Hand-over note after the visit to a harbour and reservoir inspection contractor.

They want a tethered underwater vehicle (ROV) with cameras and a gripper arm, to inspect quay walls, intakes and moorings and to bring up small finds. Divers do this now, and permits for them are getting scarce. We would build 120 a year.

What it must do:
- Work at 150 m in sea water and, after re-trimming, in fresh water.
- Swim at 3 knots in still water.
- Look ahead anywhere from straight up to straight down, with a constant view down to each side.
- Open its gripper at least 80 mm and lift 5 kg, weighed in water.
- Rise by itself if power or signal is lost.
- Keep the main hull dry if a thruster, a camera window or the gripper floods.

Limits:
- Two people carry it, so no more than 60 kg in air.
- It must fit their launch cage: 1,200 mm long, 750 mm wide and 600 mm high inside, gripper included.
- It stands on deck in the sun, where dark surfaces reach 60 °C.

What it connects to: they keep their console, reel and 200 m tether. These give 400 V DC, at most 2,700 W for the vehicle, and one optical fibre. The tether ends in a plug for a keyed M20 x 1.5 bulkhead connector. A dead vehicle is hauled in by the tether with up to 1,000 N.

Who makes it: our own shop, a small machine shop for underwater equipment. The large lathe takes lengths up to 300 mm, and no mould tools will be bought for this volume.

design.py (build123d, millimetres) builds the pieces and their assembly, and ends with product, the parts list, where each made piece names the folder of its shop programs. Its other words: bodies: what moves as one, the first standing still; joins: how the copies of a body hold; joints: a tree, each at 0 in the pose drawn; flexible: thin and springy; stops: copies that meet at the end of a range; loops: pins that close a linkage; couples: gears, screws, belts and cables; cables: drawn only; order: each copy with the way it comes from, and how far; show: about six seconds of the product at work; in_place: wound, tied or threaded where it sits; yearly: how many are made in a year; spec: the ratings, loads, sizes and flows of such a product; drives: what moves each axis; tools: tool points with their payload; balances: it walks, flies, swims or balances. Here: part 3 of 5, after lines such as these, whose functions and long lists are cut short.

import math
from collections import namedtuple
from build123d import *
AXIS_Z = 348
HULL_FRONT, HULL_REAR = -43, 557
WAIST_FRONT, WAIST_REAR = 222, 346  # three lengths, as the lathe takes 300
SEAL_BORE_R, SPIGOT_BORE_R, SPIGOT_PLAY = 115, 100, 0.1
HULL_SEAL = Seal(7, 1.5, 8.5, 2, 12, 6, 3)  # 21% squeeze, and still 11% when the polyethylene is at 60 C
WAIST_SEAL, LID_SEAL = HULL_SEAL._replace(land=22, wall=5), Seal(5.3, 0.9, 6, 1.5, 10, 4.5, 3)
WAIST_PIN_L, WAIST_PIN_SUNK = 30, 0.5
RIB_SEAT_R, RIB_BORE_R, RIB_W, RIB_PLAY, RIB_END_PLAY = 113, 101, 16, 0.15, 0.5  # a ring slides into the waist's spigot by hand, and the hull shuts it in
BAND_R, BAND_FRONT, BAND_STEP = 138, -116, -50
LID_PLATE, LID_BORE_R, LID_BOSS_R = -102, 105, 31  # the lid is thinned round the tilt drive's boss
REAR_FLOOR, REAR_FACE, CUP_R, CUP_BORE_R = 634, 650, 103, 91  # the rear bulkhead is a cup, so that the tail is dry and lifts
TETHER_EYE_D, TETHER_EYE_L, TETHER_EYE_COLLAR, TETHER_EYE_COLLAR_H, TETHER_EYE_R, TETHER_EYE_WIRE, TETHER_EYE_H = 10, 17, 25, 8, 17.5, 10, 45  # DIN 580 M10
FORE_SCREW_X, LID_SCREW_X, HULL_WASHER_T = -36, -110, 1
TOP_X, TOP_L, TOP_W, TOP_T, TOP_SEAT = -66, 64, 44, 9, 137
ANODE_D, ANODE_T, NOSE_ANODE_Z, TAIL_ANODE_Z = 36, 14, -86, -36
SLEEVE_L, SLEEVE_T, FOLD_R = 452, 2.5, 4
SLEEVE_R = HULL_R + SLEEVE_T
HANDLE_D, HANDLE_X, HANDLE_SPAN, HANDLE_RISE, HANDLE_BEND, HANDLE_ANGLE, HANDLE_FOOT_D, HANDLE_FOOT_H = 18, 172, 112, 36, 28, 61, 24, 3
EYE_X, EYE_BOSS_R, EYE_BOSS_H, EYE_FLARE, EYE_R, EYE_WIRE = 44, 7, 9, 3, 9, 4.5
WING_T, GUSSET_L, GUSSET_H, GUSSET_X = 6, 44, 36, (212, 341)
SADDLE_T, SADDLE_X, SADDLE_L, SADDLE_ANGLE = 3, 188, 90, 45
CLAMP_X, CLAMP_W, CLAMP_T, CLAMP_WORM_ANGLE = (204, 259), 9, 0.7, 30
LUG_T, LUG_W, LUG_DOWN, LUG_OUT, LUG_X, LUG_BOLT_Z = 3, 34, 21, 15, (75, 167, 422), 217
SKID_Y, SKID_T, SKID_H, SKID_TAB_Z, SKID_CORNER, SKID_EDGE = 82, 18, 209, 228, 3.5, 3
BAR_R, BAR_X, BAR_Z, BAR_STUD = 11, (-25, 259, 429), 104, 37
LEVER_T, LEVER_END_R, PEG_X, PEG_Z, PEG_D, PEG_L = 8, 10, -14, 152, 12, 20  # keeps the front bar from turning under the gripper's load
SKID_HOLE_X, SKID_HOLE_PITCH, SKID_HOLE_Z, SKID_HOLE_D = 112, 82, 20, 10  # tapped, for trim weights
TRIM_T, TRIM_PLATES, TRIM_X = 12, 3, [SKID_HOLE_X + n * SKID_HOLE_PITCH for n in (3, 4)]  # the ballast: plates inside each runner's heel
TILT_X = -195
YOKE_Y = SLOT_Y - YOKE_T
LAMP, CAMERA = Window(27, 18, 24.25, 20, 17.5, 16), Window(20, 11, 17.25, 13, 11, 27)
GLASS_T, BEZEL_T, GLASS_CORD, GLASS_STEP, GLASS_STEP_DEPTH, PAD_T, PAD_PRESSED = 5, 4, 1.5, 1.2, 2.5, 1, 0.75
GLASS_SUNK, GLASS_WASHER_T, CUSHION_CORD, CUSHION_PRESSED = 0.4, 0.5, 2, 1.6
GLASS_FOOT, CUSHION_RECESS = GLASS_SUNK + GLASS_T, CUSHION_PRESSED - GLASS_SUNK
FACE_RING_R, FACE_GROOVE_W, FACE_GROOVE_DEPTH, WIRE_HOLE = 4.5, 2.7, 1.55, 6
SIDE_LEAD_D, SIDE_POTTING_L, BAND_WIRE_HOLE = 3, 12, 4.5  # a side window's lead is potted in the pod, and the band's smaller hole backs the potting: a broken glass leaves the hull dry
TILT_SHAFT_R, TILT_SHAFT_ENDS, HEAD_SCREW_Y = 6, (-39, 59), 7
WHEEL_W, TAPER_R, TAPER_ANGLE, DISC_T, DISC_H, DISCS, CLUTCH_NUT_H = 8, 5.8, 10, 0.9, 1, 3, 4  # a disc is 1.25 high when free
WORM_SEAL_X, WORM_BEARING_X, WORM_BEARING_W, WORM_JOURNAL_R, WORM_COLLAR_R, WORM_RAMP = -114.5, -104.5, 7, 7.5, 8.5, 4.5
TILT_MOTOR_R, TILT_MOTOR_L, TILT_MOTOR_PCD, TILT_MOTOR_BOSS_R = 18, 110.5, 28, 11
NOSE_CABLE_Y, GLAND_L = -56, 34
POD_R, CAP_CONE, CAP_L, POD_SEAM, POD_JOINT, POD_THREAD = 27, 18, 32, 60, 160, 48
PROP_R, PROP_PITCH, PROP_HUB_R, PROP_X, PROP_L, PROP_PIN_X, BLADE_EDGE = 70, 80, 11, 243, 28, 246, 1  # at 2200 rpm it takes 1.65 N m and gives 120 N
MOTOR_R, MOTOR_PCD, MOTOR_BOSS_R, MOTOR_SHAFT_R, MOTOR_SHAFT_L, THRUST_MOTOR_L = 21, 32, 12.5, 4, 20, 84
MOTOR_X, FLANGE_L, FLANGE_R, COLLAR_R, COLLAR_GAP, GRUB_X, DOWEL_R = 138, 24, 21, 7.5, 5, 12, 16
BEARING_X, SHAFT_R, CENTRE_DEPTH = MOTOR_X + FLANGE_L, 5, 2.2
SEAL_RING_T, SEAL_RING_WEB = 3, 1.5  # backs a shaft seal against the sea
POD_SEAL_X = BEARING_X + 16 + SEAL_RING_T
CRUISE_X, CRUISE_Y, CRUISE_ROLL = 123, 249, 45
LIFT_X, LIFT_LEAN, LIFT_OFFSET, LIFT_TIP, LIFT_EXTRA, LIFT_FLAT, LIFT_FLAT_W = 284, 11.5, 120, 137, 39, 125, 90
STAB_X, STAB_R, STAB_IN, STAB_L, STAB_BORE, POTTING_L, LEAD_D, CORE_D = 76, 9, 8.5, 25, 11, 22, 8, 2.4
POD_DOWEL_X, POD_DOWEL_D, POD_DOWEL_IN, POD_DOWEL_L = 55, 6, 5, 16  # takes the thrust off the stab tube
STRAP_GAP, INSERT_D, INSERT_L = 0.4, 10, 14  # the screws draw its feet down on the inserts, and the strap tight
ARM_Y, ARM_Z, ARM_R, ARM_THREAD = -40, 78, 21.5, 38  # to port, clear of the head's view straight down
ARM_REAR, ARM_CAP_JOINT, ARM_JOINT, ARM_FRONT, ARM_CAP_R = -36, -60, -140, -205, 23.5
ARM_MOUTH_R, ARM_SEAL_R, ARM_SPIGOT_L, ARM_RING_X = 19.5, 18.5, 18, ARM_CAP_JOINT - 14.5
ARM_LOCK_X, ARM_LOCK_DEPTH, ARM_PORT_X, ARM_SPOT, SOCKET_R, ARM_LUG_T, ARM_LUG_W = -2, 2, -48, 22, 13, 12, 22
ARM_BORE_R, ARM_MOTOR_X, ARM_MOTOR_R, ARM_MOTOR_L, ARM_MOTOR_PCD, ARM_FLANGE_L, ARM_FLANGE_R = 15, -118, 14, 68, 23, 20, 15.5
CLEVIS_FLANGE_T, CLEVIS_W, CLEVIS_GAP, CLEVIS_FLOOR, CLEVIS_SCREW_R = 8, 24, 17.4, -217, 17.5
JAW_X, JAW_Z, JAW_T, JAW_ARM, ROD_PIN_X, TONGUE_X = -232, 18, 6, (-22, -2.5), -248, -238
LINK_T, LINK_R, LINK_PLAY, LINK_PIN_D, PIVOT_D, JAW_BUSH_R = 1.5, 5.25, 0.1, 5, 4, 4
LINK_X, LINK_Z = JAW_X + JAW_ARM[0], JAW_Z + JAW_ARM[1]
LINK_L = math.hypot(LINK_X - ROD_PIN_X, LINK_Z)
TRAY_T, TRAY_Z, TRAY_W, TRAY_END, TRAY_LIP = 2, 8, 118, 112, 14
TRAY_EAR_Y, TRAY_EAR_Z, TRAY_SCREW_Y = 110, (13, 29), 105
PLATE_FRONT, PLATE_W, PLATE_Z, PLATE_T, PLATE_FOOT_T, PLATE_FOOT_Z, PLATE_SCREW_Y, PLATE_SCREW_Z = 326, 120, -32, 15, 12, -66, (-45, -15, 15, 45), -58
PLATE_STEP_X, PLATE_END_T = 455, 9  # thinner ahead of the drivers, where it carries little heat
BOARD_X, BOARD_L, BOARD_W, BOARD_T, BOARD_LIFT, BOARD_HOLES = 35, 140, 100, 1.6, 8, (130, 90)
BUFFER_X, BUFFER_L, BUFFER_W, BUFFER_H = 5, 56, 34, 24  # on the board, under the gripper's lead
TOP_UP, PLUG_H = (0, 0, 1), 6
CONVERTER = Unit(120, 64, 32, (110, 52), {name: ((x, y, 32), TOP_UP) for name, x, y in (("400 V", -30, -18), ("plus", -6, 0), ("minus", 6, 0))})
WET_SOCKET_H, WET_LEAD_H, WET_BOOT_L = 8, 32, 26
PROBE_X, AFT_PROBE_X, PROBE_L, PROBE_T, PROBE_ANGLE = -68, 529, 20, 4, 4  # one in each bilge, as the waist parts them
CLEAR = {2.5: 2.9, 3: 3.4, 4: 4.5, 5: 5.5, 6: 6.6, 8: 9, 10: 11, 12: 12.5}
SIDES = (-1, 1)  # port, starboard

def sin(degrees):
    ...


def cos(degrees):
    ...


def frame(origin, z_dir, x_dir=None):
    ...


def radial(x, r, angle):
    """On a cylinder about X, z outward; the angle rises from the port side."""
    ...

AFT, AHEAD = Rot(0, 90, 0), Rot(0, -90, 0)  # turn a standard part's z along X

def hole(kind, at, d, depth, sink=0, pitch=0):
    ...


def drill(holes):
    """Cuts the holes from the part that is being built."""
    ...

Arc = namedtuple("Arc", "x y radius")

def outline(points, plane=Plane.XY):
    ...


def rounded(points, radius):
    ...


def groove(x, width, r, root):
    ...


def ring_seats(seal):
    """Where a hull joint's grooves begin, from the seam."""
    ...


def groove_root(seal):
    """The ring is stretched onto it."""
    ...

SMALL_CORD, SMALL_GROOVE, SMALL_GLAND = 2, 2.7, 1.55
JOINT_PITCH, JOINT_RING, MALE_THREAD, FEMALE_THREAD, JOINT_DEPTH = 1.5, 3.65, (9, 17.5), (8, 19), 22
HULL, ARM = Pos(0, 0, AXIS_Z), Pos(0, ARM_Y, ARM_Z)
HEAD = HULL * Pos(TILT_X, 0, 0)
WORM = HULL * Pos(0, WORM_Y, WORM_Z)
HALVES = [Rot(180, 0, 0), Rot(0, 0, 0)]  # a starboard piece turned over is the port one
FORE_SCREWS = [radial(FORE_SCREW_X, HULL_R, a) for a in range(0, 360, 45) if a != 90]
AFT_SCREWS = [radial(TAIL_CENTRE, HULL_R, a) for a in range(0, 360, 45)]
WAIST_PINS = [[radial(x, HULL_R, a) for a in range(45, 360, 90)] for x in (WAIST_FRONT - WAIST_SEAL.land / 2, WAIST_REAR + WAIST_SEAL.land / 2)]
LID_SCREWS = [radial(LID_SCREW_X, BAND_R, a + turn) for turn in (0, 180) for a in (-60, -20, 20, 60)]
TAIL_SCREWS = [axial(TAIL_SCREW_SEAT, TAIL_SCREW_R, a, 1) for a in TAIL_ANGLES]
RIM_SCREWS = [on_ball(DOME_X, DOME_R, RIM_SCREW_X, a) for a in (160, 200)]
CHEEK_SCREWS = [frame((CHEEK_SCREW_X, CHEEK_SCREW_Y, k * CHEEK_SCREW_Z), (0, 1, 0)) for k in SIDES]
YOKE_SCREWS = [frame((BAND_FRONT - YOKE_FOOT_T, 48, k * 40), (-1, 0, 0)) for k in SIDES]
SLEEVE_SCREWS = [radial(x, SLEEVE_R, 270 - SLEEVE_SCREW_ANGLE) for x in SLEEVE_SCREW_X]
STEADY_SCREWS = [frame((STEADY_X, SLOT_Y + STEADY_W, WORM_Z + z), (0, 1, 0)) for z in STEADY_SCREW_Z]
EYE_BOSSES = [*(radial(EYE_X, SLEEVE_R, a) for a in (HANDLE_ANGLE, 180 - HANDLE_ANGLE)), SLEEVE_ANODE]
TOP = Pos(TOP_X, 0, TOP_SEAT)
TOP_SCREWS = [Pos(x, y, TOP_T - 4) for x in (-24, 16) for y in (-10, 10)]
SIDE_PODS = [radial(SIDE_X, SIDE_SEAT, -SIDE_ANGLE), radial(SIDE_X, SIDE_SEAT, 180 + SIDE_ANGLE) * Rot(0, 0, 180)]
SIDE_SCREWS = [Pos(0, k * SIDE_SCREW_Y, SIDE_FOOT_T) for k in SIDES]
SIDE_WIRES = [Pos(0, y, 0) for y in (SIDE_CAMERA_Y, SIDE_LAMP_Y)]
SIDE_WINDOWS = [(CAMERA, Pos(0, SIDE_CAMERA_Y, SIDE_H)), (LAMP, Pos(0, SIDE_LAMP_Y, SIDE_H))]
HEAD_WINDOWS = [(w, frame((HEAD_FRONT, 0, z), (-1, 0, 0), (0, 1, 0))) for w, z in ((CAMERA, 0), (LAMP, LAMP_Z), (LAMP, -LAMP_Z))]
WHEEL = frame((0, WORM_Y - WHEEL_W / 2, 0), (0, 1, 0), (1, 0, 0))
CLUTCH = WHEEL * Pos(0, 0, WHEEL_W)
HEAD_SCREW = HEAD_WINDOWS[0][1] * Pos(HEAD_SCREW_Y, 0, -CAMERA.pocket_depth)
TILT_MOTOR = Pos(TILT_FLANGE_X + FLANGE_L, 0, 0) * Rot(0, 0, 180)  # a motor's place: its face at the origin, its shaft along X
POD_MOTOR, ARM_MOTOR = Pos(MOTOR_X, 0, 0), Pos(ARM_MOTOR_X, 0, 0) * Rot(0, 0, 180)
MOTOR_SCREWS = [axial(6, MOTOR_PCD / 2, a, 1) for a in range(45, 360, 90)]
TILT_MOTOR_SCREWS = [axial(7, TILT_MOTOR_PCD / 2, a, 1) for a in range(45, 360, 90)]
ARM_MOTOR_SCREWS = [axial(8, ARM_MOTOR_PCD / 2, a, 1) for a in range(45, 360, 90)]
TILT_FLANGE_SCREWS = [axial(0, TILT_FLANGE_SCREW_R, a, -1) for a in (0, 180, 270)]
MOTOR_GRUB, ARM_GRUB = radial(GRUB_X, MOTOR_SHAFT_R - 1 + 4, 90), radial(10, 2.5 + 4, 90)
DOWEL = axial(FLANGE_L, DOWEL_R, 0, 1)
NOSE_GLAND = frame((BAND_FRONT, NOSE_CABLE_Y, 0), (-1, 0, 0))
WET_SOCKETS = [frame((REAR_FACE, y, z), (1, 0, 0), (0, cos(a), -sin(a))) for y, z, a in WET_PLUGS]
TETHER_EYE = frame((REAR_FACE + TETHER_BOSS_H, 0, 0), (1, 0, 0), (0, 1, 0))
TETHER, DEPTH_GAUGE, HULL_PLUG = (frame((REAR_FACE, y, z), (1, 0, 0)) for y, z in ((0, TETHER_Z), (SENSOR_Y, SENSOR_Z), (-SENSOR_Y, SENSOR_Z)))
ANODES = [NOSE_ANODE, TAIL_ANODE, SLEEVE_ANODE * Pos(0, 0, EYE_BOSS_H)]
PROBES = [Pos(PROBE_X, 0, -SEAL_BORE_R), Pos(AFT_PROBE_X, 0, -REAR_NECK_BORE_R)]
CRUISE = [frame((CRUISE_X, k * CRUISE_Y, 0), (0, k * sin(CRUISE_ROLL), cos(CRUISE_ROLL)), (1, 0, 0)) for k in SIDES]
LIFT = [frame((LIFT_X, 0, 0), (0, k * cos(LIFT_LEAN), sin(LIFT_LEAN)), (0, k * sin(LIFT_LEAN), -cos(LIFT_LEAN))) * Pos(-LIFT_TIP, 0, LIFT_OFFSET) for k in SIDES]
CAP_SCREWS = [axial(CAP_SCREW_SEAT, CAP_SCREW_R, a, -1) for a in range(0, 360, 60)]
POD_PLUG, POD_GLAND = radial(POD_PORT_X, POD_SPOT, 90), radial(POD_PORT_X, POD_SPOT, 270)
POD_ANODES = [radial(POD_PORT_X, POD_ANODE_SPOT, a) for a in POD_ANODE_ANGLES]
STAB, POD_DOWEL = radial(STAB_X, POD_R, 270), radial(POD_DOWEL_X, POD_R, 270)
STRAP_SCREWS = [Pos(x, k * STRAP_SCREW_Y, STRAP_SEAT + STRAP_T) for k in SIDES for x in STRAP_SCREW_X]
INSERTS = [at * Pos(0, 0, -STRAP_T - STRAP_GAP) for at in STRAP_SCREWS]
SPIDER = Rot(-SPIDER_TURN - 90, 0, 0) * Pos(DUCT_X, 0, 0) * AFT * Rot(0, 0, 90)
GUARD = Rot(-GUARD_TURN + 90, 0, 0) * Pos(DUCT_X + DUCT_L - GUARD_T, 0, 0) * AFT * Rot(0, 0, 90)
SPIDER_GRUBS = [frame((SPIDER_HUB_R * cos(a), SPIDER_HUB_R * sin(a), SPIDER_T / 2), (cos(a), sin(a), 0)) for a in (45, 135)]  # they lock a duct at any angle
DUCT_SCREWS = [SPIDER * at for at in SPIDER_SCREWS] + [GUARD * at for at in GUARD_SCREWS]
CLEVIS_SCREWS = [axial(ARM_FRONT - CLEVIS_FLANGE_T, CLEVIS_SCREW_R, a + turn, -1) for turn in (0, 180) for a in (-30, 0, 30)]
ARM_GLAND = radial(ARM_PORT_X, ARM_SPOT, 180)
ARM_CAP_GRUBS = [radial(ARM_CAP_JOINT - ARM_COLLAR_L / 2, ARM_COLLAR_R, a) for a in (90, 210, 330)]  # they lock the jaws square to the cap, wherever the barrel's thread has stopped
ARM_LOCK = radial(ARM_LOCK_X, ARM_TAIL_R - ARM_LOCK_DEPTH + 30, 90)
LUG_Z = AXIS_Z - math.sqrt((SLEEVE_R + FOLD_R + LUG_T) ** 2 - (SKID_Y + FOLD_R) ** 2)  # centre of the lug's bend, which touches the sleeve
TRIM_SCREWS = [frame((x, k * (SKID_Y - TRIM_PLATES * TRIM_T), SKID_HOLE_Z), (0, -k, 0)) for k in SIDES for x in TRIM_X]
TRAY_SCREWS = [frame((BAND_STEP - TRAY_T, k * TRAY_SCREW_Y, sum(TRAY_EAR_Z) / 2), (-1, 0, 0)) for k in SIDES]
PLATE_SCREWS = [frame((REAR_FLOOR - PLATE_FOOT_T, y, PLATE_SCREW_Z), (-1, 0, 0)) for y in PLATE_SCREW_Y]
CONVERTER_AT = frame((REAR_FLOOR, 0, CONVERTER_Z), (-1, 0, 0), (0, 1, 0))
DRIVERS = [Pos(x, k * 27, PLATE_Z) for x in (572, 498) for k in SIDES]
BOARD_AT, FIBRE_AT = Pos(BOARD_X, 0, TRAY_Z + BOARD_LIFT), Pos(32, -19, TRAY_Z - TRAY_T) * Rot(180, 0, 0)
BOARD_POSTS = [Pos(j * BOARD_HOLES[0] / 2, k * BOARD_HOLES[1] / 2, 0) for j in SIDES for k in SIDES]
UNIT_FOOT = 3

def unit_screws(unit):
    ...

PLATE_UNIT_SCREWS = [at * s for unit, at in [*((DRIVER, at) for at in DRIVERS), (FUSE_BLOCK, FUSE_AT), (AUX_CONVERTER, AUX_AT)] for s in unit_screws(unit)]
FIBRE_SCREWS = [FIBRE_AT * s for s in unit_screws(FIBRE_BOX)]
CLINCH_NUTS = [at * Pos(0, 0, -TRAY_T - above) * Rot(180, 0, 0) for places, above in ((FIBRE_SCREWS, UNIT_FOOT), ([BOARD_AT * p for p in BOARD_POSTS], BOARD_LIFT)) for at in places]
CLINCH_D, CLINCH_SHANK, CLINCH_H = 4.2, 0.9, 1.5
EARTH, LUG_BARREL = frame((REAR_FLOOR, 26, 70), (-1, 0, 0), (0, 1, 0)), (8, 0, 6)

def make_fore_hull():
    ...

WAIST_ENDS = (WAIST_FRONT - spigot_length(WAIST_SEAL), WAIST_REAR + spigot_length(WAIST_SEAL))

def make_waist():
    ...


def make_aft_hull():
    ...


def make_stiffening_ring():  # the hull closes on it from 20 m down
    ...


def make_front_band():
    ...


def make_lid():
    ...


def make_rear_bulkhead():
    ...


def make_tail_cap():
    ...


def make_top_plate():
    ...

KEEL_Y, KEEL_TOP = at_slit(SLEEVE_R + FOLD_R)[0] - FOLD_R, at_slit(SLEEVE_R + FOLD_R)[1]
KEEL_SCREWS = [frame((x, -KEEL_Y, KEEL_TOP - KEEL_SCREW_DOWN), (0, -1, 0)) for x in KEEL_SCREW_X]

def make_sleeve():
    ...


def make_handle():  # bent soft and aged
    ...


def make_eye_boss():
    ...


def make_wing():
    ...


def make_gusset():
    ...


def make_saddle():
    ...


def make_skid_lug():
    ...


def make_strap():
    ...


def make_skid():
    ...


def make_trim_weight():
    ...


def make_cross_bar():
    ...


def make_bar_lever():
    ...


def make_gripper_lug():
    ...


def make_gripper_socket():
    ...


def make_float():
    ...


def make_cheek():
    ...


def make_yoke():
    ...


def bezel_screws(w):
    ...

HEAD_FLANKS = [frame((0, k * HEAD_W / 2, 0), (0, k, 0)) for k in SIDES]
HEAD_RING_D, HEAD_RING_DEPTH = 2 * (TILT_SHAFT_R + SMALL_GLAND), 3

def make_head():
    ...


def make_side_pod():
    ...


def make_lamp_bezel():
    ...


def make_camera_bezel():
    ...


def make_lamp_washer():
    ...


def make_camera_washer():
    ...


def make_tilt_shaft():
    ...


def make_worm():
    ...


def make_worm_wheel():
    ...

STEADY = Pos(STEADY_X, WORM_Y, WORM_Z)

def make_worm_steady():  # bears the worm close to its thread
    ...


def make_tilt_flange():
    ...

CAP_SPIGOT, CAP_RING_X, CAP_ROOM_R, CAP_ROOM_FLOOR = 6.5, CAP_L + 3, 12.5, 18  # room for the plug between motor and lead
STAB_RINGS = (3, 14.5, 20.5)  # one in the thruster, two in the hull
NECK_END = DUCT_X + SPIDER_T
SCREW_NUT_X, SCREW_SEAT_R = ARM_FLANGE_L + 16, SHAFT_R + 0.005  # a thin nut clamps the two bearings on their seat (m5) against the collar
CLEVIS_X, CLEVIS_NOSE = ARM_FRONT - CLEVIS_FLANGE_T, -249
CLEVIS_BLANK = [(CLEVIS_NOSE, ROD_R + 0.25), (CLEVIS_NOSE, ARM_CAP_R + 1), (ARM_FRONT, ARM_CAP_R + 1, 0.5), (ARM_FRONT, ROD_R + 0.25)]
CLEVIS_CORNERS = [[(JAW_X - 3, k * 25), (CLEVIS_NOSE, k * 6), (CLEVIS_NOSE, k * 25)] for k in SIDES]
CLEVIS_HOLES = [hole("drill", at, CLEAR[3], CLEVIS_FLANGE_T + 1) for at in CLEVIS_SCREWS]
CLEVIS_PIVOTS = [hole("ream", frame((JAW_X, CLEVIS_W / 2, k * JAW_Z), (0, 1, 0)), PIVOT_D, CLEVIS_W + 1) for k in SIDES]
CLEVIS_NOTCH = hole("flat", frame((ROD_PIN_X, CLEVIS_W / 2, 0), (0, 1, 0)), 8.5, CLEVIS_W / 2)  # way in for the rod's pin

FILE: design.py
def make_clevis():
    with BuildPart() as part:
        revolve(outline(CLEVIS_BLANK), Axis.X)
        with Locations(*[(CLEVIS_X, k * CLEVIS_W, 0) for k in SIDES]):
            Box(CLEVIS_X - CLEVIS_NOSE, CLEVIS_W, 3 * ARM_CAP_R, align=(Align.MAX, Align.CENTER, Align.CENTER), mode=Mode.SUBTRACT)
        with Locations((CLEVIS_FLOOR, 0, 0)):
            Box(CLEVIS_X - CLEVIS_NOSE, CLEVIS_GAP, 3 * ARM_CAP_R, align=(Align.MAX, Align.CENTER, Align.CENTER), mode=Mode.SUBTRACT)
        for corner in CLEVIS_CORNERS:
            extrude(outline(corner, Plane.XZ), CLEVIS_W, both=True, mode=Mode.SUBTRACT)
        drill([*CLEVIS_HOLES, *CLEVIS_PIVOTS, CLEVIS_NOTCH])
    return part.part


JAW_TEETH, JAW_TOOTH, JAW_TOOTH_H, JAW_TEETH_FROM = 4, (-5.2, 3.6), 1.8, (-46, 2)
JAW_EDGE = [p for n in range(JAW_TEETH) for x, y in [(JAW_TEETH_FROM[0] + n * JAW_TOOTH[0], JAW_TEETH_FROM[1] + n * JAW_TOOTH[1])] for p in ((x, y), (x - 1.5, y + 1 + JAW_TOOTH_H))]
JAW_SEAT = [(-67, 17), (-72, 16.4), (-74, 21.5)]  # a tall last tooth makes a vee that keeps round work on the teeth
HOOK_CENTRE, HOOK_R, HOOK_FROM, HOOK_TEETH, HOOK_PITCH, HOOK_DEPTH, HOOK_TIP = (-112, -43.5), 75, 60, 9, 2.6, 1, (-116, 31.3)  # serrations on an arc, in degrees
JAW_HOOK = [(HOOK_CENTRE[0] + r * cos(a), HOOK_CENTRE[1] + r * sin(a)) for n in range(HOOK_TEETH) for a, r in ((HOOK_FROM + (n + 0.6) * HOOK_PITCH, HOOK_R + HOOK_DEPTH), (HOOK_FROM + (n + 1) * HOOK_PITCH, HOOK_R))]
JAW = [(7, 0), Arc(-3, -6.3, 7), (-13, -4), (-20, -6.6), Arc(-26, -4.6, 4.5), (-30, 0), Arc(-42, 0.5, 40), *JAW_EDGE, *JAW_SEAT, *JAW_HOOK, Arc(*HOOK_TIP, -HOOK_R),
       (-117, 32.5), Arc(-67, 38, 62), (-11, 20), Arc(6.5, 3, 27)]
JAW_SLOT = [(-78, 34.5), (-22, 18), (-24, 10), (-42, 7.5), (-77, 28)]
JAW_HOLES = [hole("ream", Pos(0, 0, JAW_T), 2 * JAW_BUSH_R, JAW_T + 1), hole("ream", Pos(*JAW_ARM, JAW_T), LINK_PIN_D, JAW_T + 1)]


def jaw_plate():
    with BuildSketch() as plate:
        add(outline(JAW))
        add(rounded(JAW_SLOT, 2.5), mode=Mode.SUBTRACT)
    return plate.sketch


def make_jaw():
    with BuildPart() as part:
        extrude(jaw_plate(), JAW_T, (0, 0, 1))
        drill(JAW_HOLES)
    return part.part


LINK_HOLES = [hole("ream", Pos(x, 0, LINK_T), LINK_PIN_D, LINK_T + 1) for x in (0, LINK_L)]


def make_link():
    with BuildPart() as part:
        with BuildSketch():
            SlotCenterPoint((LINK_L / 2, 0), (0, 0), 2 * LINK_R)
        extrude(amount=LINK_T)
        drill(LINK_HOLES)
    return part.part


def make_link_spacer():
    with BuildPart() as part:
        with BuildSketch():
            Circle(LINK_R)
            Circle(LINK_PIN_D / 2 + 0.1, mode=Mode.SUBTRACT)
        extrude(amount=LINK_T)
    return part.part


JAW_BUSH_L = CLEVIS_GAP - 0.2
JAW_BUSH = [(0, PIVOT_D / 2), (0, JAW_BUSH_R + 0.015, 0.5), (JAW_BUSH_L, JAW_BUSH_R + 0.015, 0.5), (JAW_BUSH_L, PIVOT_D / 2)]


def make_jaw_bush():
    with BuildPart() as part:
        revolve(outline(JAW_BUSH), Axis.X)
    return part.part


LINK_LAYERS = [JAW_T / 2 + LINK_PLAY + n * (LINK_T + LINK_PLAY) for n in (0, 1)]  # the upper jaw's pair of links lies inside the lower jaw's
PIVOT_GRIP, LINK_GRIP, PIN_HEAD = CLEVIS_W + 0.1, 2 * (LINK_LAYERS[1] + LINK_T) + LINK_PLAY, 1.5


def pin_profile(d, grip):
    """A headed pin with the groove for a DIN 6799 clip."""
    r, head, root = d / 2 - 0.02, 0.8 * d, 0.4 * d
    return [(-PIN_HEAD, 0), (-PIN_HEAD, head, 0.4), (0, head), (0, r), *groove(grip, 0.3 + 0.1 * d, r, root), (grip + 2.2, r, 0.3), (grip + 2.2, 0)]


def pin(d, grip):
    with BuildPart() as part:
        revolve(outline(pin_profile(d, grip)), Axis.X)
    return part.part


def make_pivot_pin():
    return pin(PIVOT_D, PIVOT_GRIP)


def make_link_pin():
    return pin(LINK_PIN_D, LINK_GRIP)


# ======== Electronics
TRAY_FRONT, TRAY_HALF = BAND_STEP + TRAY_T, TRAY_W / 2 - 2 * TRAY_T  # where the bends begin
TRAY_LIP_FRONT = TRAY_FRONT + 10
TRAY_HOLES = [hole("drill", at, CLINCH_D, TRAY_T + 1) for at in CLINCH_NUTS]


def make_tray():  # it hangs by two ears on the front band
    def lip(edge, top, k):
        high, t = TRAY_Z + TRAY_T, TRAY_T
        return [(edge, TRAY_Z - t), Arc(edge + 2 * k * t, high, -2 * k * t), (edge + 2 * k * t, top), (edge + k * t, top), (edge + k * t, high), Arc(edge, TRAY_Z, k * t)]

    with BuildPart() as part:
        with Locations((TRAY_FRONT, 0, TRAY_Z)):
            Box(TRAY_END - TRAY_FRONT, 2 * TRAY_HALF, TRAY_T, align=(Align.MIN, Align.CENTER, Align.MAX))
        for k in SIDES:
            extrude(outline(lip(k * TRAY_HALF, TRAY_Z + TRAY_LIP, k), Plane.YZ.offset(TRAY_LIP_FRONT)), TRAY_END - TRAY_LIP_FRONT, (1, 0, 0))
        extrude(outline(lip(TRAY_FRONT, TRAY_EAR_Z[1], -1), Plane.XZ), TRAY_HALF, both=True)
        with Locations((BAND_STEP, 0, TRAY_EAR_Z[0])):
            Box(TRAY_T, 2 * TRAY_EAR_Y, TRAY_EAR_Z[1] - TRAY_EAR_Z[0], align=(Align.MAX, Align.CENTER, Align.MIN))
        drill([*TRAY_HOLES, *(hole("flat", at, CLEAR[4], TRAY_T) for at in TRAY_SCREWS)])
    return part.part


PLATE_FOOT_X = REAR_FLOOR - PLATE_FOOT_T
COLD_PLATE = [(PLATE_FRONT, PLATE_Z), (REAR_FLOOR, PLATE_Z), (REAR_FLOOR, PLATE_FOOT_Z), (PLATE_FOOT_X, PLATE_FOOT_Z), (PLATE_FOOT_X, PLATE_Z - PLATE_T),
              (PLATE_STEP_X, PLATE_Z - PLATE_T), (PLATE_STEP_X, PLATE_Z - PLATE_END_T), (PLATE_FRONT, PLATE_Z - PLATE_END_T)]
PLATE_TOP_HOLES = [hole("tap", at, 3, 6.5, UNIT_FOOT) for at in PLATE_UNIT_SCREWS]
PLATE_FOOT_HOLES = [hole("drill", at * Pos(0, 0, -PLATE_FOOT_T) * Rot(180, 0, 0), CLEAR[5], PLATE_FOOT_T + 1) for at in PLATE_SCREWS]


def make_cold_plate():  # leads the drivers' heat to the wet bulkhead; every face on it is laid in thermal paste
    with BuildPart() as part:
        extrude(outline(COLD_PLATE, Plane.XZ), PLATE_W / 2, both=True)
        drill([*PLATE_TOP_HOLES, *PLATE_FOOT_HOLES])
    return part.part


def make_control_board():
    with BuildPart() as part:
        with BuildSketch():
            Rectangle(BOARD_L, BOARD_W)
            with Locations(*BOARD_POSTS):
                Circle(1.6, mode=Mode.SUBTRACT)
        extrude(amount=BOARD_T)
    return part.part


# ======== Bought parts, drawn simply; each stands along its z
def upright(profile):
    """Revolves (z, r) points about Z."""
    with BuildPart() as part:
        revolve(outline(profile, Plane.ZX), Axis.Z)
    return part.part


def ring(bore, outside, height, foot=0):
    return upright([(foot, bore / 2), (foot, outside / 2), (foot + height, outside / 2), (foot + height, bore / 2)])


KEY = {2.5: 2, 3: 2.5, 4: 3, 5: 4, 6: 5}


def socketed(profile, top, key, depth):
    with BuildPart() as part:
        add(upright(profile))
        with BuildSketch(Plane.XY.offset(top)):
            RegularPolygon(key / 2, 6, major_radius=False)
        extrude(amount=-depth, mode=Mode.SUBTRACT)
    return part.part


def cap_screw(d, length):
    head = {2.5: 4.5, 3: 5.5, 4: 7, 5: 8.5, 6: 10}[d] / 2
    return socketed([(-length, 0), (-length, d / 2, 0.12 * d), (0, d / 2), (0, head), (d, head, 0.1 * d), (d, 0)], d, KEY[d], 0.55 * d)


def button_screw(d, length):
    head, high = (0.95 if d < 6 else 0.875) * d, 0.55 * d
    return socketed([(-length, 0), (-length, d / 2, 0.12 * d), (0, d / 2), (0, head), (0.15 * high, head), Arc(high, 0.4 * d, 1.1 * d), (high, 0)], high, 0.6 * d, 0.3 * d)


def set_screw(d, length):
    return socketed([(-length, 0), (-length, d / 2, 0.12 * d), (0, d / 2), (0, 0)], 0, d / 2, 1.5)


def hexagonal(profile, flats, foot, height, bore=0):
    with BuildPart() as part:
        add(upright(profile))
        with BuildSketch(Plane.XY.offset(foot)):
            RegularPolygon(flats / 2, 6, major_radius=False)
            if bore:
                Circle(bore / 2, mode=Mode.SUBTRACT)
        extrude(amount=height)
    return part.part


def nut(d, flats, hexagon, height):
    return hexagonal([(0, d / 2), (0, 0.47 * flats), (height, 0.47 * flats), (height, d / 2)], flats, 0, hexagon, d)


def o_ring(bore, cord):
    with BuildPart() as part:
        Torus((bore + cord) / 2, cord / 2)
    return part.part


def lip_seal(bore, outside, width, squeeze=0):
    """Open toward +z."""
    r, big = bore / 2, outside / 2
    return upright([(0, r + 0.8), (0, big, 0.4), (width, big, 0.4), (width, big - 1.4), (2, big - 1.4), (2, r + 2), (0.9 * width, r + 2), (0.9 * width, r + 0.8), (0.72 * width, r - squeeze), (0.55 * width, r - squeeze)])


def plain_bush(bore, outside, length, flange):
    return upright([(1 - length, bore / 2), (1 - length, outside / 2, 0.4), (0, outside / 2), (0, flange / 2), (1, flange / 2), (1, bore / 2)])


def circlip(root, outside, thickness, gap):
    with BuildPart() as part:
        with BuildSketch():
            Circle(outside / 2)
            Circle(root / 2, mode=Mode.SUBTRACT)
            Rectangle(outside, gap, align=(Align.MIN, Align.CENTER), mode=Mode.SUBTRACT)
        extrude(amount=thickness)
    return part.part

def lugged_circlip(root, back, lug, lug_w, gap, eye):
    """DIN 471, as it sits in its groove."""
    r = root / 2
    with BuildPart() as part:
        with BuildSketch():
            with Locations((-back / 4, 0)):
                Circle(r + 0.75 * back)
            Rectangle(r + lug, gap + 2 * lug_w, align=(Align.MIN, Align.CENTER))
            Circle(r + lug, mode=Mode.INTERSECT)
            Circle(r, mode=Mode.SUBTRACT)
            Rectangle(r + lug, gap, align=(Align.MIN, Align.CENTER), mode=Mode.SUBTRACT)
            with PolarLocations(r + lug / 2, 1, math.degrees(math.asin((gap + lug_w) / (root + lug)))):
                Circle(eye / 2, mode=Mode.SUBTRACT)
            split(bisect_by=Plane.XZ, keep=Keep.BOTTOM)
            mirror(about=Plane.XZ)
        extrude(amount=1)
    return part.part


def outer_ring(bore, land, outside, width):
    """A ball bearing's outer ring with its shields, which lie 0.3 below its faces."""
    return upright([(0.3, bore / 2), (0.3, land / 2), (0, land / 2), (0, outside / 2), (width, outside / 2), (width, land / 2), (width - 0.3, land / 2), (width - 0.3, bore / 2)])


def dowel(d, length):
    return upright([(0, 0), (0, d / 2, 0.1 * d), (length, d / 2, 0.1 * d), (length, 0)])


def thin_nut(d, flats, height):
    return hexagonal([(0, d / 2), (0, 0.47 * flats), (height, 0.47 * flats), (height, d / 2)], flats, 0.4, height - 0.8, d)


def disc_spring(bore, outside):
    """As fitted."""
    return upright([(0, outside / 2), (DISC_T, outside / 2), (DISC_H, bore / 2), (DISC_H - DISC_T, bore / 2)])


def penetrator(length):
    """The cable's jacket ends in the cup, and its cores pass the stud."""
    return hexagonal([(-length, 3.5), (-length, 5, 0.5), (0, 5), (0, 6.8), (20, 6.8), (GLAND_L, 5.2), (GLAND_L, 4.1), (0, 4.1), (0, 3.5)], 14, 2, 12, 10)


def make_wet_plug():
    with BuildPart() as part:
        add(upright([(WET_SOCKET_H, 7.5), (WET_SOCKET_H, 11), (24, 11, 1), (24, 9), (WET_LEAD_H + 9, 9, 3), (WET_LEAD_H + 9, 0), (21, 0), (21, 7.5)]))
        with Locations(Pos(0, 0, WET_LEAD_H) * AFT):
            Cone(7.5, 5.5, WET_BOOT_L, align=(Align.CENTER, Align.CENTER, Align.MIN))
    return part.part


def make_leak_probe():
    section = Pos(0, 0, SEAL_BORE_R) * Rot(-90 - PROBE_ANGLE, 0, 0) * outline([(k * PROBE_L / 2, SEAL_BORE_R - t) for k, t in ((-1, 0), (1, 0), (1, PROBE_T), (-1, PROBE_T))])
    with BuildPart() as part:
        revolve(section, Axis((0, 0, SEAL_BORE_R), (1, 0, 0)), 2 * PROBE_ANGLE)
    return part.part


def gear_motor(r, length, boss_r, shaft_r, screws, size):
    """Along X, its face at the origin."""
    with BuildPart() as part:
        revolve(outline([(-length, 0), (-length, r, 1), *groove(-0.4 * length, 0.6, r, r - 0.4), (0, r, 0.4), (0, boss_r), (2, boss_r), (2, shaft_r + 0.05), (-7, shaft_r + 0.05), (-7, 0)]), Axis.X)
        drill([hole("flat", at, size, 7, at.position.X) for at in screws])
    return part.part


def motor_shaft(r, length, flat):
    with BuildPart() as part:
        revolve(outline([(-6.9, 0), (-6.9, r), (length, r, 0.4), (length, 0)]), Axis.X)
        with Locations((length, 0, flat)):
            Box(0.75 * length, 2 * r, r, align=(Align.MAX, Align.CENTER, Align.MIN), mode=Mode.SUBTRACT)
    return part.part


def module(unit, size):
    """A potted electronic unit on a base plate."""
    with BuildPart() as part:
        with BuildSketch():
            RectangleRounded(unit.length, unit.width, 2)
        extrude(amount=UNIT_FOOT)
        with BuildSketch():
            RectangleRounded(unit.holes[0] - 9, unit.width - 2, 2)
        extrude(amount=unit.height)
        with Locations(*[frame(*plug) for plug in unit.plugs.values()]):  # sockets with their plugs, each keyed by a rib
            Box(10, 10, PLUG_H, align=(Align.CENTER, Align.CENTER, Align.MIN))
            Box(3, 6, PLUG_H - 1, align=(Align.CENTER, Align.MIN, Align.MIN))
        drill([hole("flat", at, CLEAR[size], UNIT_FOOT) for at in unit_screws(unit)])
    return part.part


def make_lifting_eye():
    with BuildPart() as part:
        add(upright([(1 - EYE_BOSS_H, 0), (1 - EYE_BOSS_H, 3), (0, 3), (0, 5.5), (2.5, 4), (2.5, 0)]))
        with Locations((0, 0, EYE_R + 2.5)):
            Torus(EYE_R, EYE_WIRE / 2, rotation=(90, 0, 0))
    return part.part


def make_tether_eye():
    r, collar = TETHER_EYE_D / 2, TETHER_EYE_COLLAR / 2
    with BuildPart() as part:
        add(upright([(-TETHER_EYE_L, 0), (-TETHER_EYE_L, r, 0.8), (0, r), (0, collar), (TETHER_EYE_COLLAR_H / 2, collar), (TETHER_EYE_COLLAR_H, r / 2), (TETHER_EYE_COLLAR_H, 0)]))
        with Locations((0, 0, TETHER_EYE_H - TETHER_EYE_R - TETHER_EYE_WIRE / 2)):
            Torus(TETHER_EYE_R, TETHER_EYE_WIRE / 2, rotation=(90, 0, 0))
    return part.part


def clamp_loop(t):
    r, big = POD_R + t, POD_R + SADDLE_T + t
    leave = SADDLE_ANGLE + t + math.degrees(math.acos(r / big))
    return outline([(big * cos(SADDLE_ANGLE + t), big * sin(SADDLE_ANGLE + t)), Arc(big * cos(SADDLE_ANGLE + t), -big * sin(SADDLE_ANGLE + t), big),
                    (r * cos(leave), -r * sin(leave)), Arc(-r, 0, r), Arc(r * cos(leave), r * sin(leave), r)], Plane.YZ)


def make_clamp_band():
    with BuildPart() as part:
        extrude(clamp_loop(CLAMP_T), CLAMP_W / 2, both=True)
        extrude(clamp_loop(0), CLAMP_W, both=True, mode=Mode.SUBTRACT)
    return part.part


def make_clamp_worm():
    with BuildPart() as part:
        with Locations(Rot(-CLAMP_WORM_ANGLE, 0, 0) * Pos(0, POD_R + SADDLE_T + 4, 0)):
            Box(CLAMP_W, 8, 14)
        extrude(clamp_loop(CLAMP_T), CLAMP_W, both=True, mode=Mode.SUBTRACT)
    return part.part


def make_power_buffer():
    with BuildPart() as part:
        with BuildSketch():
            RectangleRounded(BUFFER_L, BUFFER_W, 3)
        extrude(amount=BUFFER_H)
    return part.part


def make_earth_lug():
    with BuildPart() as part:
        with BuildSketch():
            SlotCenterPoint((LUG_BARREL[0] / 4, 0), (0, 0), 8)
            Rectangle(LUG_BARREL[0] + 2, 4, align=(Align.MIN, Align.CENTER))
            Circle(2.15, mode=Mode.SUBTRACT)
        extrude(amount=1)
        with Locations(LUG_BARREL):
            Cylinder(1.8, LUG_BARREL[2], align=(Align.CENTER, Align.CENTER, Align.MAX))
    return part.part


def lamp_module():
    back, r = PAD_PRESSED - LAMP.pocket_depth, LAMP.pocket_r - 0.1
    return upright([(back, 0), (back, r - 4), (back + 6, r - 4), (-GLASS_FOOT - 2, r), (-GLASS_FOOT, r), (-GLASS_FOOT, r - 0.8), Arc(back + 3, 6, -14), (back + 4, 5), (back + 4, 0)])


def camera_module():
    back, r = -CAMERA.pocket_depth + 7, CAMERA.pocket_r - 0.05
    return upright([(back, 0), (back, r), (back + 6, r), (back + 6, 7), (-GLASS_FOOT - 0.5, 7, 0.5), (-GLASS_FOOT - 0.5, 5), (-GLASS_FOOT - 2, 4), (-GLASS_FOOT - 1.5, 0)])


# ======== Where every copy stands
PODS = [HULL * at for at in (*CRUISE, *LIFT)]
REARS = [at * Pos(extra, 0, 0) for at, extra in zip(PODS, (0, 0, LIFT_EXTRA, LIFT_EXTRA))]  # the lift pods are longer
POD_NAMES = ["port thruster", "starboard thruster", "port lift", "starboard lift"]
TILT_DRIVE, ARM_DRIVE = WORM * TILT_MOTOR, ARM * ARM_MOTOR
WINDOWS = [(w, HEAD * at) for w, at in HEAD_WINDOWS] + [(w, HULL * pod * at) for pod in SIDE_PODS for w, at in SIDE_WINDOWS]
LAMPS, CAMERAS = ([at for w, at in WINDOWS if w == kind] for kind in (LAMP, CAMERA))
TOP_RADIALS = [HULL * radial(0, SLEEVE_R, a) for a in (HANDLE_ANGLE, 180 - HANDLE_ANGLE)]
BOTH = [HULL * half for half in HALVES]
LUG_BOLTS = [frame((x, k * (SKID_Y + SKID_T), LUG_BOLT_Z), (0, k, 0)) for k in SIDES for x in LUG_X]
BAR_ENDS = [frame((x, k * (SKID_Y + SKID_T), BAR_Z), (0, k, 0)) for k in SIDES for x in BAR_X]
JAW_SIDES = [ARM * half for half in HALVES[::-1]]  # upper, lower
ACROSS, FLIP = Rot(0, 0, 90), Rot(180, 0, 0)
PIVOT_PINS = [ARM * Pos(JAW_X, -PIVOT_GRIP / 2, k * JAW_Z) * ACROSS for k in (1, -1)]
LINK_PINS = [ARM * Pos(x, LINK_GRIP / 2, z) * Rot(0, 0, -90) for x, z in ((LINK_X, LINK_Z), (LINK_X, -LINK_Z), (ROD_PIN_X, 0))]
TRIMS = [Pos(0, k * (SKID_Y - (n + 0.5) * TRIM_T) + TRIM_T / 2, 0) * Rot(90, 0, 0) for k in SIDES for n in range(TRIM_PLATES)]
STABS = [at * STAB * Pos(0, 0, -STAB_IN) for at in PODS[2:]]
HULL_JOINTS = ((HULL_FRONT, 1, HULL_SEAL), (WAIST_FRONT, -1, WAIST_SEAL), (WAIST_REAR, 1, WAIST_SEAL), (HULL_REAR, -1, HULL_SEAL))
JAW_NAMES, LINK_SIDES = ("upper", "lower"), (("port", -1), ("starboard", 1))


def along(at, x):
    """A standard part whose z lies along the X of its host."""
    return at * Pos(x, 0, 0) * AFT


def on(hosts, places):
    return [host * at for host in hosts for at in places]


AT = {
    "Stiffening ring": [HULL * Pos(x + k * RIB_W, 0, 0) * Rot(0, 0, 90 + 90 * k) for k, x in zip(SIDES, WAIST_ENDS)],
    "Hull O-ring": [along(HULL, seam + way * (x + seal.groove / 2)) for seam, way, seal in HULL_JOINTS for x in ring_seats(seal)],
    "Lid O-ring": [along(HULL, BAND_FRONT + x + LID_SEAL.groove / 2) for x in ring_seats(LID_SEAL)],
    "Waist pin": on(on([HULL], [*WAIST_PINS[0], *WAIST_PINS[1]]), [Pos(0, 0, -WAIST_PIN_SUNK)]),
    "Hull washer": on([HULL], [*FORE_SCREWS, *AFT_SCREWS]),
    "Hull screw": on(on([HULL], [*FORE_SCREWS, *AFT_SCREWS]), [Pos(0, 0, HULL_WASHER_T)]),
    "Anode": on([HULL], ANODES),
    "Anode screw": on(on([HULL], ANODES), [Pos(0, 0, ANODE_T)]),
    "Lid screw": on([HULL], LID_SCREWS),
    "Tail washer": on([HULL], TAIL_SCREWS),
    "Tail screw": on(on([HULL], TAIL_SCREWS), [Pos(0, 0, 1.6)]),
    "Top plate screw": on([HULL * TOP], TOP_SCREWS),
    "GPS aerial": [HULL * TOP * Pos(0, 0, TOP_T)],
    "Face O-ring": [at * Pos(0, 0, FACE_GROOVE_DEPTH / 2) for at in [HULL * TOP, *on(on([HULL], SIDE_PODS), SIDE_WIRES)]],
    "Side pod": on([HULL], SIDE_PODS),
    "Side potting": on(on([HULL], SIDE_PODS), SIDE_WIRES),
    "Side pod screw": on(on([HULL], SIDE_PODS), SIDE_SCREWS),
    "Keel screw": on([HULL], KEEL_SCREWS),
    "Keel nut": on(on([HULL], KEEL_SCREWS), [Pos(0, 0, -2 * KEEL_Y) * FLIP]),
    "Sleeve screw": on([HULL], SLEEVE_SCREWS),
    "Handle": on(TOP_RADIALS, [Pos(HANDLE_X, 0, 0)]),
    "Eye boss": on(on([HULL], EYE_BOSSES), [AHEAD]),
    "Lifting eye": on(TOP_RADIALS, [Pos(EYE_X, 0, EYE_BOSS_H)]),
    "Wing": on(BOTH, [Pos(0, 0, -WING_T / 2)]),
    "Gusset": [frame((x - j * k * WING_T / 2, 0, AXIS_Z), (j * k, 0, 0), (0, k, 0)) for k in SIDES for j, x in zip(SIDES, GUSSET_X)],
    "Saddle": on(BOTH, [Pos(SADDLE_X, CRUISE_Y, 0) * FLIP]),
    "Hose clamp": [HULL * Pos(x, k * CRUISE_Y, 0) * Rot(0, 0, 90 + 90 * k) for k in SIDES for x in CLAMP_X],
    "Strap": PODS[2:],
    "Strap screw": on(PODS[2:], STRAP_SCREWS),
    "Strap insert": on(PODS[2:], INSERTS),
    "Trim screw": TRIM_SCREWS,
    "Skid lug": [Pos(x, k * (SKID_Y + FOLD_R), LUG_Z) * Rot(0, 0, 90 - 90 * k) for k in SIDES for x in LUG_X],
    "Skid": [Pos(0, y, 0) * Rot(90, 0, 0) for y in (-SKID_Y, SKID_Y + SKID_T)],
    "Skid washer": LUG_BOLTS,
    "Skid screw": on(LUG_BOLTS, [Pos(0, 0, 1.6)]),
    "Skid nut": on(LUG_BOLTS, [Pos(0, 0, -SKID_T - LUG_T) * FLIP]),
    "Cross bar": [Pos(x, 0, BAR_Z) * ACROSS for x in BAR_X],
    "Bar washer": BAR_ENDS,
    "Bar nut": on(BAR_ENDS, [Pos(0, 0, 2.5)]),
    "Bar lever": [frame((BAR_X[0], -SKID_Y, BAR_Z), (0, 1, 0), (PEG_X - BAR_X[0], 0, PEG_Z - BAR_Z))],
    "Lever peg": [frame((PEG_X, LEVER_T - SKID_Y, PEG_Z), (0, -1, 0))],
    "Gripper lug": [Pos(BAR_X[0], ARM_Y + ARM_LUG_T / 2, BAR_Z) * Rot(90, 0, 0)],
    "Lock screw": [ARM * ARM_LOCK],
    "Cheek": BOTH,
    "Cheek screw": on(BOTH, CHEEK_SCREWS),
    "Rim screw": on(BOTH, RIM_SCREWS),
    "Yoke": BOTH,
    "Yoke screw": on(BOTH, YOKE_SCREWS),
    "Yoke bush": on(BOTH, [frame((TILT_X, YOKE_Y, 0), (0, -1, 0))]),
    "Tilt shaft": [HEAD * frame((0, 0, 0), (1, 0, 0), (0, 1, 0))],
    "Small O-ring": on(on([HEAD], HEAD_FLANKS), [Pos(0, 0, SMALL_CORD / 2 - HEAD_RING_DEPTH + 0.1)]),
    "Shaft bung": [HEAD * frame((0, TILT_SHAFT_ENDS[0], 0), (0, -1, 0))],
    "Head screw": [HEAD * HEAD_SCREW],
    "Worm wheel": [HEAD * WHEEL],
    "Disc spring": [HEAD * CLUTCH * (Pos(0, 0, (n + 1) * DISC_H) * FLIP if n % 2 else Pos(0, 0, n * DISC_H)) for n in range(DISCS)],
    "Clutch nut": [HEAD * CLUTCH * Pos(0, 0, DISCS * DISC_H + n * CLUTCH_NUT_H) for n in (0, 1)],
    "Steady screw": on([HULL], STEADY_SCREWS),
    "Lamp": LAMPS,
    "Lamp pad": on(LAMPS, [Pos(0, 0, -LAMP.pocket_depth)]),
    "Lamp washer": on(LAMPS, [Pos(0, 0, -GLASS_FOOT - GLASS_WASHER_T)]),
    "Lamp glass": on(LAMPS, [Pos(0, 0, -GLASS_FOOT)]),
    "Lamp O-ring": on(LAMPS, [Pos(0, 0, -GLASS_STEP_DEPTH / 2)]),
    "Lamp cushion": on(LAMPS, [Pos(0, 0, CUSHION_PRESSED / 2 - GLASS_SUNK)]),
    "Lamp bezel": on(LAMPS, [AHEAD]),
    "Lamp screw": on(LAMPS, bezel_screws(LAMP)),
    "Camera": CAMERAS,
    "Camera washer": on(CAMERAS, [Pos(0, 0, -GLASS_FOOT - GLASS_WASHER_T)]),
    "Camera glass": on(CAMERAS, [Pos(0, 0, -GLASS_FOOT)]),
    "Camera O-ring": on(CAMERAS, [Pos(0, 0, -GLASS_STEP_DEPTH / 2)]),
    "Camera cushion": on(CAMERAS, [Pos(0, 0, CUSHION_PRESSED / 2 - GLASS_SUNK)]),
    "Camera bezel": on(CAMERAS, [AHEAD]),
    "Camera screw": on(CAMERAS, bezel_screws(CAMERA)),
    "Worm seal": [WORM * Pos(WORM_SEAL_X + 7, 0, 0) * AHEAD],
    "Worm bearing": [along(TILT_DRIVE, FLANGE_L + x) for x in (0, WORM_BEARING_W)],
    "Worm circlip": [along(TILT_DRIVE, FLANGE_L + 2 * WORM_BEARING_W)],
    "Tilt flange screw": on([TILT_DRIVE], TILT_FLANGE_SCREWS),
    "Tilt motor screw": on([TILT_DRIVE], TILT_MOTOR_SCREWS),
    "Motor screw": on(on(REARS, [POD_MOTOR]), MOTOR_SCREWS),
    "Shaft set screw": [*on(REARS, [POD_MOTOR * MOTOR_GRUB]), TILT_DRIVE * MOTOR_GRUB, ARM_DRIVE * ARM_GRUB],
    "Motor": on(REARS, [POD_MOTOR]),
    "Bearing": [along(at, BEARING_X + x) for at in REARS for x in (0, 8)],
    "Circlip": [along(at, BEARING_X + 16) for at in REARS],
    "Dowel": on(REARS, [POD_MOTOR * DOWEL * Pos(0, 0, -4)]),
    "Shaft seal": [along(at, POD_SEAL_X) for at in REARS],
    "Seal ring": on(REARS, [Pos(POD_SEAL_X - SEAL_RING_T, 0, 0)]),
    "Neck bush": [along(at, NECK_END) for at in REARS],
    "Pod O-ring": [along(at, POD_JOINT - JOINT_RING) for at in REARS],
    "Cap O-ring": [along(at, CAP_RING_X) for at in PODS],
    "Cap screw": on(PODS, CAP_SCREWS),
    "Test plug": [*on(PODS, [POD_PLUG]), HULL * HULL_PLUG],
    "Penetrator": [*on(PODS[:2], [POD_GLAND]), ARM * ARM_GLAND],
    "Pod anode": on(PODS[:2], POD_ANODES),
    "Lid penetrator": [HULL * NOSE_GLAND],
    "Penetrator nut": [HULL * NOSE_GLAND * Pos(0, 0, BAND_FRONT - LID_PLATE) * FLIP],
    "Wet socket": on([HULL], WET_SOCKETS),
    "Stab tube": on(STABS, [AHEAD]),
    "Stab O-ring": on(STABS, [Pos(0, 0, x) for x in STAB_RINGS]),
    "Pod dowel": on(PODS[2:], [POD_DOWEL * Pos(0, 0, -POD_DOWEL_IN)]),
    "Drive pin": on(REARS, [Pos(PROP_PIN_X, 0, -9)]),
    "Left propeller": on([REARS[0], REARS[3]], [Pos(PROP_X, 0, 0)]),
    "Right propeller": on([REARS[1], REARS[2]], [Pos(PROP_X, 0, 0)]),
    "Propeller washer": [along(at, PROP_X + PROP_L) for at in REARS],
    "Propeller nut": [along(at, PROP_X + PROP_L + 1.6) for at in REARS],
    "Spider": on(REARS, [SPIDER]),
    "Spider screw": on(on(REARS, [SPIDER]), SPIDER_GRUBS),
    "Guard": on(REARS, [GUARD]),
    "Duct screw": on(REARS, DUCT_SCREWS),
    "Gripper O-ring": [along(ARM, ARM_JOINT + JOINT_RING)],
    "Gripper cap O-ring": [along(ARM, ARM_RING_X)],
    "Gripper cap screw": on([ARM], ARM_CAP_GRUBS),
    "Thrust bearing": [along(ARM_DRIVE, ARM_FLANGE_L + x) for x in (0, 8)],
    "Bearing nut": [along(ARM_DRIVE, SCREW_NUT_X)],
    "Gripper motor screw": on([ARM_DRIVE], ARM_MOTOR_SCREWS),
    "Rod seal": [ARM * Pos(ARM_FRONT + 6, 0, 0) * AHEAD],
    "Clevis screw": on([ARM], CLEVIS_SCREWS),
    "Jaw": on(JAW_SIDES, [Pos(JAW_X, JAW_T / 2, JAW_Z) * Rot(90, 0, 0)]),
    "Jaw bush": on(JAW_SIDES, [Pos(JAW_X, -JAW_BUSH_L / 2, JAW_Z) * ACROSS]),
    "Link": [ARM * frame((ROD_PIN_X, k * y, 0), (0, k, 0), (LINK_X - ROD_PIN_X, 0, j * LINK_Z)) for j, y in zip((1, -1), LINK_LAYERS) for k in SIDES],
    "Link spacer": [ARM * frame((LINK_X, k * y, j * LINK_Z), (0, k, 0)) for j, y in zip((1, -1), LINK_LAYERS[::-1]) for k in SIDES],
    "Pivot clip": [along(at, PIVOT_GRIP) * Rot(0, 0, -90) for at in PIVOT_PINS],
    "Link clip": [along(at, LINK_GRIP) * Rot(0, 0, 90) for at in LINK_PINS],
    "Plate screw": on([HULL], PLATE_SCREWS),
    "Leak probe": on([HULL], PROBES),
    "Tether eye": [HULL * TETHER_EYE],
    "Tray screw": on([HULL], TRAY_SCREWS),
    "Converter screw": on([HULL * CONVERTER_AT], unit_screws(CONVERTER)),
    "Thruster driver": on([HULL], DRIVERS),
    "Unit screw": on([HULL], [*PLATE_UNIT_SCREWS, *FIBRE_SCREWS]),
    "Clinch nut": on([HULL], CLINCH_NUTS),
    "Earth lug": [HULL * EARTH],
    "Earth screw": [HULL * EARTH * Pos(0, 0, 1)],
    "Board post": on([HULL * BOARD_AT * Pos(0, 0, -BOARD_LIFT)], BOARD_POSTS),
    "Board screw": on([HULL * BOARD_AT * Pos(0, 0, BOARD_T)], BOARD_POSTS),
    "Tether connector": [HULL * TETHER],
    "Depth gauge": [HULL * DEPTH_GAUGE],
}


def copies(piece, places):
    return [at * piece for at in places]


if __name__ == "__main__":
    m6_washer, m6_nut, m10_nut = ring(6.4, 12, 1.6), nut(6, 10, 5.2, 7), thin_nut(10, 16, 5)
    shaft_8 = motor_shaft(MOTOR_SHAFT_R, MOTOR_SHAFT_L, MOTOR_SHAFT_R - 1)
    assembly = Compound(children=[
        HULL * make_waist(),  # Hull waist-1
        HULL * make_fore_hull(),  # Fore hull-1
        HULL * make_aft_hull(),  # Aft hull-1
        *copies(make_stiffening_ring(), AT["Stiffening ring"]),  # Stiffening ring
        HULL * make_front_band(),  # Front band-1
        HULL * make_lid(),  # Lid-1
        HULL * make_rear_bulkhead(),  # Rear bulkhead-1
        HULL * make_tail_cap(),  # Tail cap-1
        *copies(o_ring(2 * groove_root(HULL_SEAL), HULL_SEAL.cord), AT["Hull O-ring"]),  # Hull O-ring
        *copies(o_ring(2 * groove_root(LID_SEAL), LID_SEAL.cord), AT["Lid O-ring"]),  # Lid O-ring
        *copies(set_screw(8, WAIST_PIN_L), AT["Waist pin"]),  # Waist pin
        *copies(ring(5.3, 10, HULL_WASHER_T), AT["Hull washer"]),  # Hull washer
        *copies(button_screw(5, 30), AT["Hull screw"]),  # Hull screw
        *copies(button_screw(4, 30), AT["Lid screw"]),  # Lid screw
        *copies(m6_washer, AT["Tail washer"]),  # Tail washer
        *copies(cap_screw(6, 35), AT["Tail screw"]),  # Tail screw
        *copies(upright([(0, CLEAR[6] / 2), (0, ANODE_D / 2), (ANODE_T, ANODE_D / 2, 3), (ANODE_T, CLEAR[6] / 2)]), AT["Anode"]),  # Anode
        *copies(cap_screw(6, 20), AT["Anode screw"]),  # Anode screw
        HULL * TOP * make_top_plate(),  # Top plate-1
        *copies(cap_screw(4, 12), AT["Top plate screw"]),  # Top plate screw
        *copies(hexagonal([(-7, 1.6), (-7, 3), (0, 3), (0, 12), (2.5, 12), (2.5, 7), (12, 7, 1), (12, 0), (-2, 0), (-2, 1.6)], 16, 2.5, 8), AT["GPS aerial"]),  # GPS aerial
        *copies(o_ring(2 * FACE_RING_R, 2), AT["Face O-ring"]),  # Face O-ring
        *copies(make_side_pod(), AT["Side pod"]),  # Side pod
        *copies(ring(SIDE_LEAD_D, WIRE_HOLE - 0.1, SIDE_POTTING_L), AT["Side potting"]),  # Side potting
        *copies(button_screw(5, 16), AT["Side pod screw"]),  # Side pod screw
        HULL * make_sleeve(),  # Sleeve-1
        *copies(cap_screw(5, 20), AT["Keel screw"]),  # Keel screw
        *copies(nut(5, 8, 4.7, 6.2), AT["Keel nut"]),  # Keel nut
        *copies(button_screw(8, 20), AT["Sleeve screw"]),  # Sleeve screw
        *copies(make_handle(), AT["Handle"]),  # Handle
        *copies(make_eye_boss(), AT["Eye boss"]),  # Eye boss
        *copies(make_lifting_eye(), AT["Lifting eye"]),  # Lifting eye
        *copies(make_wing(), AT["Wing"]),  # Wing
        *copies(make_gusset(), AT["Gusset"]),  # Gusset
        *copies(make_saddle(), AT["Saddle"]),  # Saddle
        *copies(make_clamp_band(), AT["Hose clamp"]),  # Hose clamp
        *copies(make_clamp_worm(), AT["Hose clamp"]),  # Hose clamp worm
        *copies(make_strap(), AT["Strap"]),  # Strap
        *copies(cap_screw(5, 16), AT["Strap screw"]),  # Strap screw
        *copies(ring(5, INSERT_D, INSERT_L, -INSERT_L), AT["Strap insert"]),  # Strap insert
        *copies(make_skid_lug(), AT["Skid lug"]),  # Skid lug
        *copies(make_skid(), AT["Skid"]),  # Skid
        *copies(m6_washer, AT["Skid washer"]),  # Skid washer
        *copies(hexagonal([(-35, 0), (-35, 3, 0.7), (0, 3), (0, 4.7), (4, 4.7), (4, 0)], 10, 0, 4), AT["Skid screw"]),  # Skid screw
        *copies(m6_nut, AT["Skid nut"]),  # Skid nut
        *copies(make_trim_weight(), TRIMS),  # Trim weight
        *copies(button_screw(SKID_HOLE_D, 50), AT["Trim screw"]),  # Trim screw
        *copies(make_cross_bar(), AT["Cross bar"]),  # Cross bar
        *copies(ring(13, 24, 2.5), AT["Bar washer"]),  # Bar washer
        *copies(nut(12, 18, 10.8, 14.4), AT["Bar nut"]),  # Bar nut
        *copies(make_bar_lever(), AT["Bar lever"]),  # Bar lever
        *copies(dowel(PEG_D, PEG_L), AT["Lever peg"]),  # Lever peg
        *copies(make_gripper_lug(), AT["Gripper lug"]),  # Gripper lug
        ARM * make_gripper_socket(),  # Gripper socket-1

        *copies(cap_screw(5, 30), AT["Lock screw"]),  # Lock screw
        *copies(make_cheek(), AT["Cheek"]),  # Cheek
        *copies(make_float(), AT["Cheek"]),  # Float
        *copies(cap_screw(3, 20), AT["Cheek screw"]),  # Cheek screw
        *copies(button_screw(4, 20), AT["Rim screw"]),  # Rim screw
        *copies(make_yoke(), AT["Yoke"]),  # Yoke
        *copies(cap_screw(5, 16), AT["Yoke screw"]),  # Yoke screw
        *copies(plain_bush(12, 14, 9, 20), AT["Yoke bush"]),  # Yoke bush
        HEAD * make_head(),  # Head-1
        *copies(make_tilt_shaft(), AT["Tilt shaft"]),  # Tilt shaft
        *copies(o_ring(2 * TILT_SHAFT_R, SMALL_CORD), AT["Small O-ring"]),  # Small O-ring
        *copies(upright([(-8, 1.5), (-8, 3.5, 0.6), (0, 3.5), (0, 5), (2, 5), (2, 1.5)]), AT["Shaft bung"]),  # Shaft bung
        *copies(cap_screw(4, 20), AT["Head screw"]),  # Head screw
        *copies(make_worm_wheel(), AT["Worm wheel"]),  # Worm wheel
        *copies(disc_spring(8.2, 16), AT["Disc spring"]),  # Disc spring
        *copies(thin_nut(8, 13, CLUTCH_NUT_H), AT["Clutch nut"]),  # Clutch nut
        *copies(lamp_module(), AT["Lamp"]),  # Lamp
        *copies(ring(WIRE_HOLE, 2 * LAMP.pocket_r - 0.2, PAD_T), AT["Lamp pad"]),  # Lamp pad
        *copies(make_lamp_washer(), AT["Lamp washer"]),  # Lamp washer
        *copies(upright([(0, 0), (0, LAMP.glass_r, 0.4), (GLASS_T, LAMP.glass_r, 0.3), (GLASS_T, 0)]), AT["Lamp glass"]),  # Lamp glass
        *copies(o_ring(2 * LAMP.glass_r, GLASS_CORD), AT["Lamp O-ring"]),  # Lamp O-ring
        *copies(o_ring(2 * (LAMP.glass_r - CUSHION_CORD), CUSHION_CORD), AT["Lamp cushion"]),  # Lamp cushion
        *copies(make_lamp_bezel(), AT["Lamp bezel"]),  # Lamp bezel
        *copies(cap_screw(2.5, 8), AT["Lamp screw"]),  # Lamp screw
        *copies(camera_module(), AT["Camera"]),  # Camera
        *copies(make_camera_washer(), AT["Camera washer"]),  # Camera washer
        *copies(upright([(0, 0), (0, CAMERA.glass_r, 0.4), (GLASS_T, CAMERA.glass_r, 0.3), (GLASS_T, 0)]), AT["Camera glass"]),  # Camera glass
        *copies(o_ring(2 * CAMERA.glass_r, GLASS_CORD), AT["Camera O-ring"]),  # Camera O-ring
        *copies(o_ring(2 * (CAMERA.glass_r - CUSHION_CORD), CUSHION_CORD), AT["Camera cushion"]),  # Camera cushion
        *copies(make_camera_bezel(), AT["Camera bezel"]),  # Camera bezel
        *copies(cap_screw(2.5, 8), AT["Camera screw"]),  # Camera screw
        TILT_DRIVE * gear_motor(TILT_MOTOR_R, TILT_MOTOR_L, TILT_MOTOR_BOSS_R, MOTOR_SHAFT_R, TILT_MOTOR_SCREWS, 3),  # Tilt motor-1
        TILT_DRIVE * shaft_8,  # Tilt motor shaft-1
        TILT_DRIVE * make_tilt_flange(),  # Tilt flange-1
        *copies(cap_screw(3, 12), AT["Tilt motor screw"]),  # Tilt motor screw
        TILT_DRIVE * make_worm(),  # Worm-1
        HULL * STEADY * make_worm_steady(),  # Worm steady-1
        *copies(cap_screw(3, 20), AT["Steady screw"]),  # Steady screw
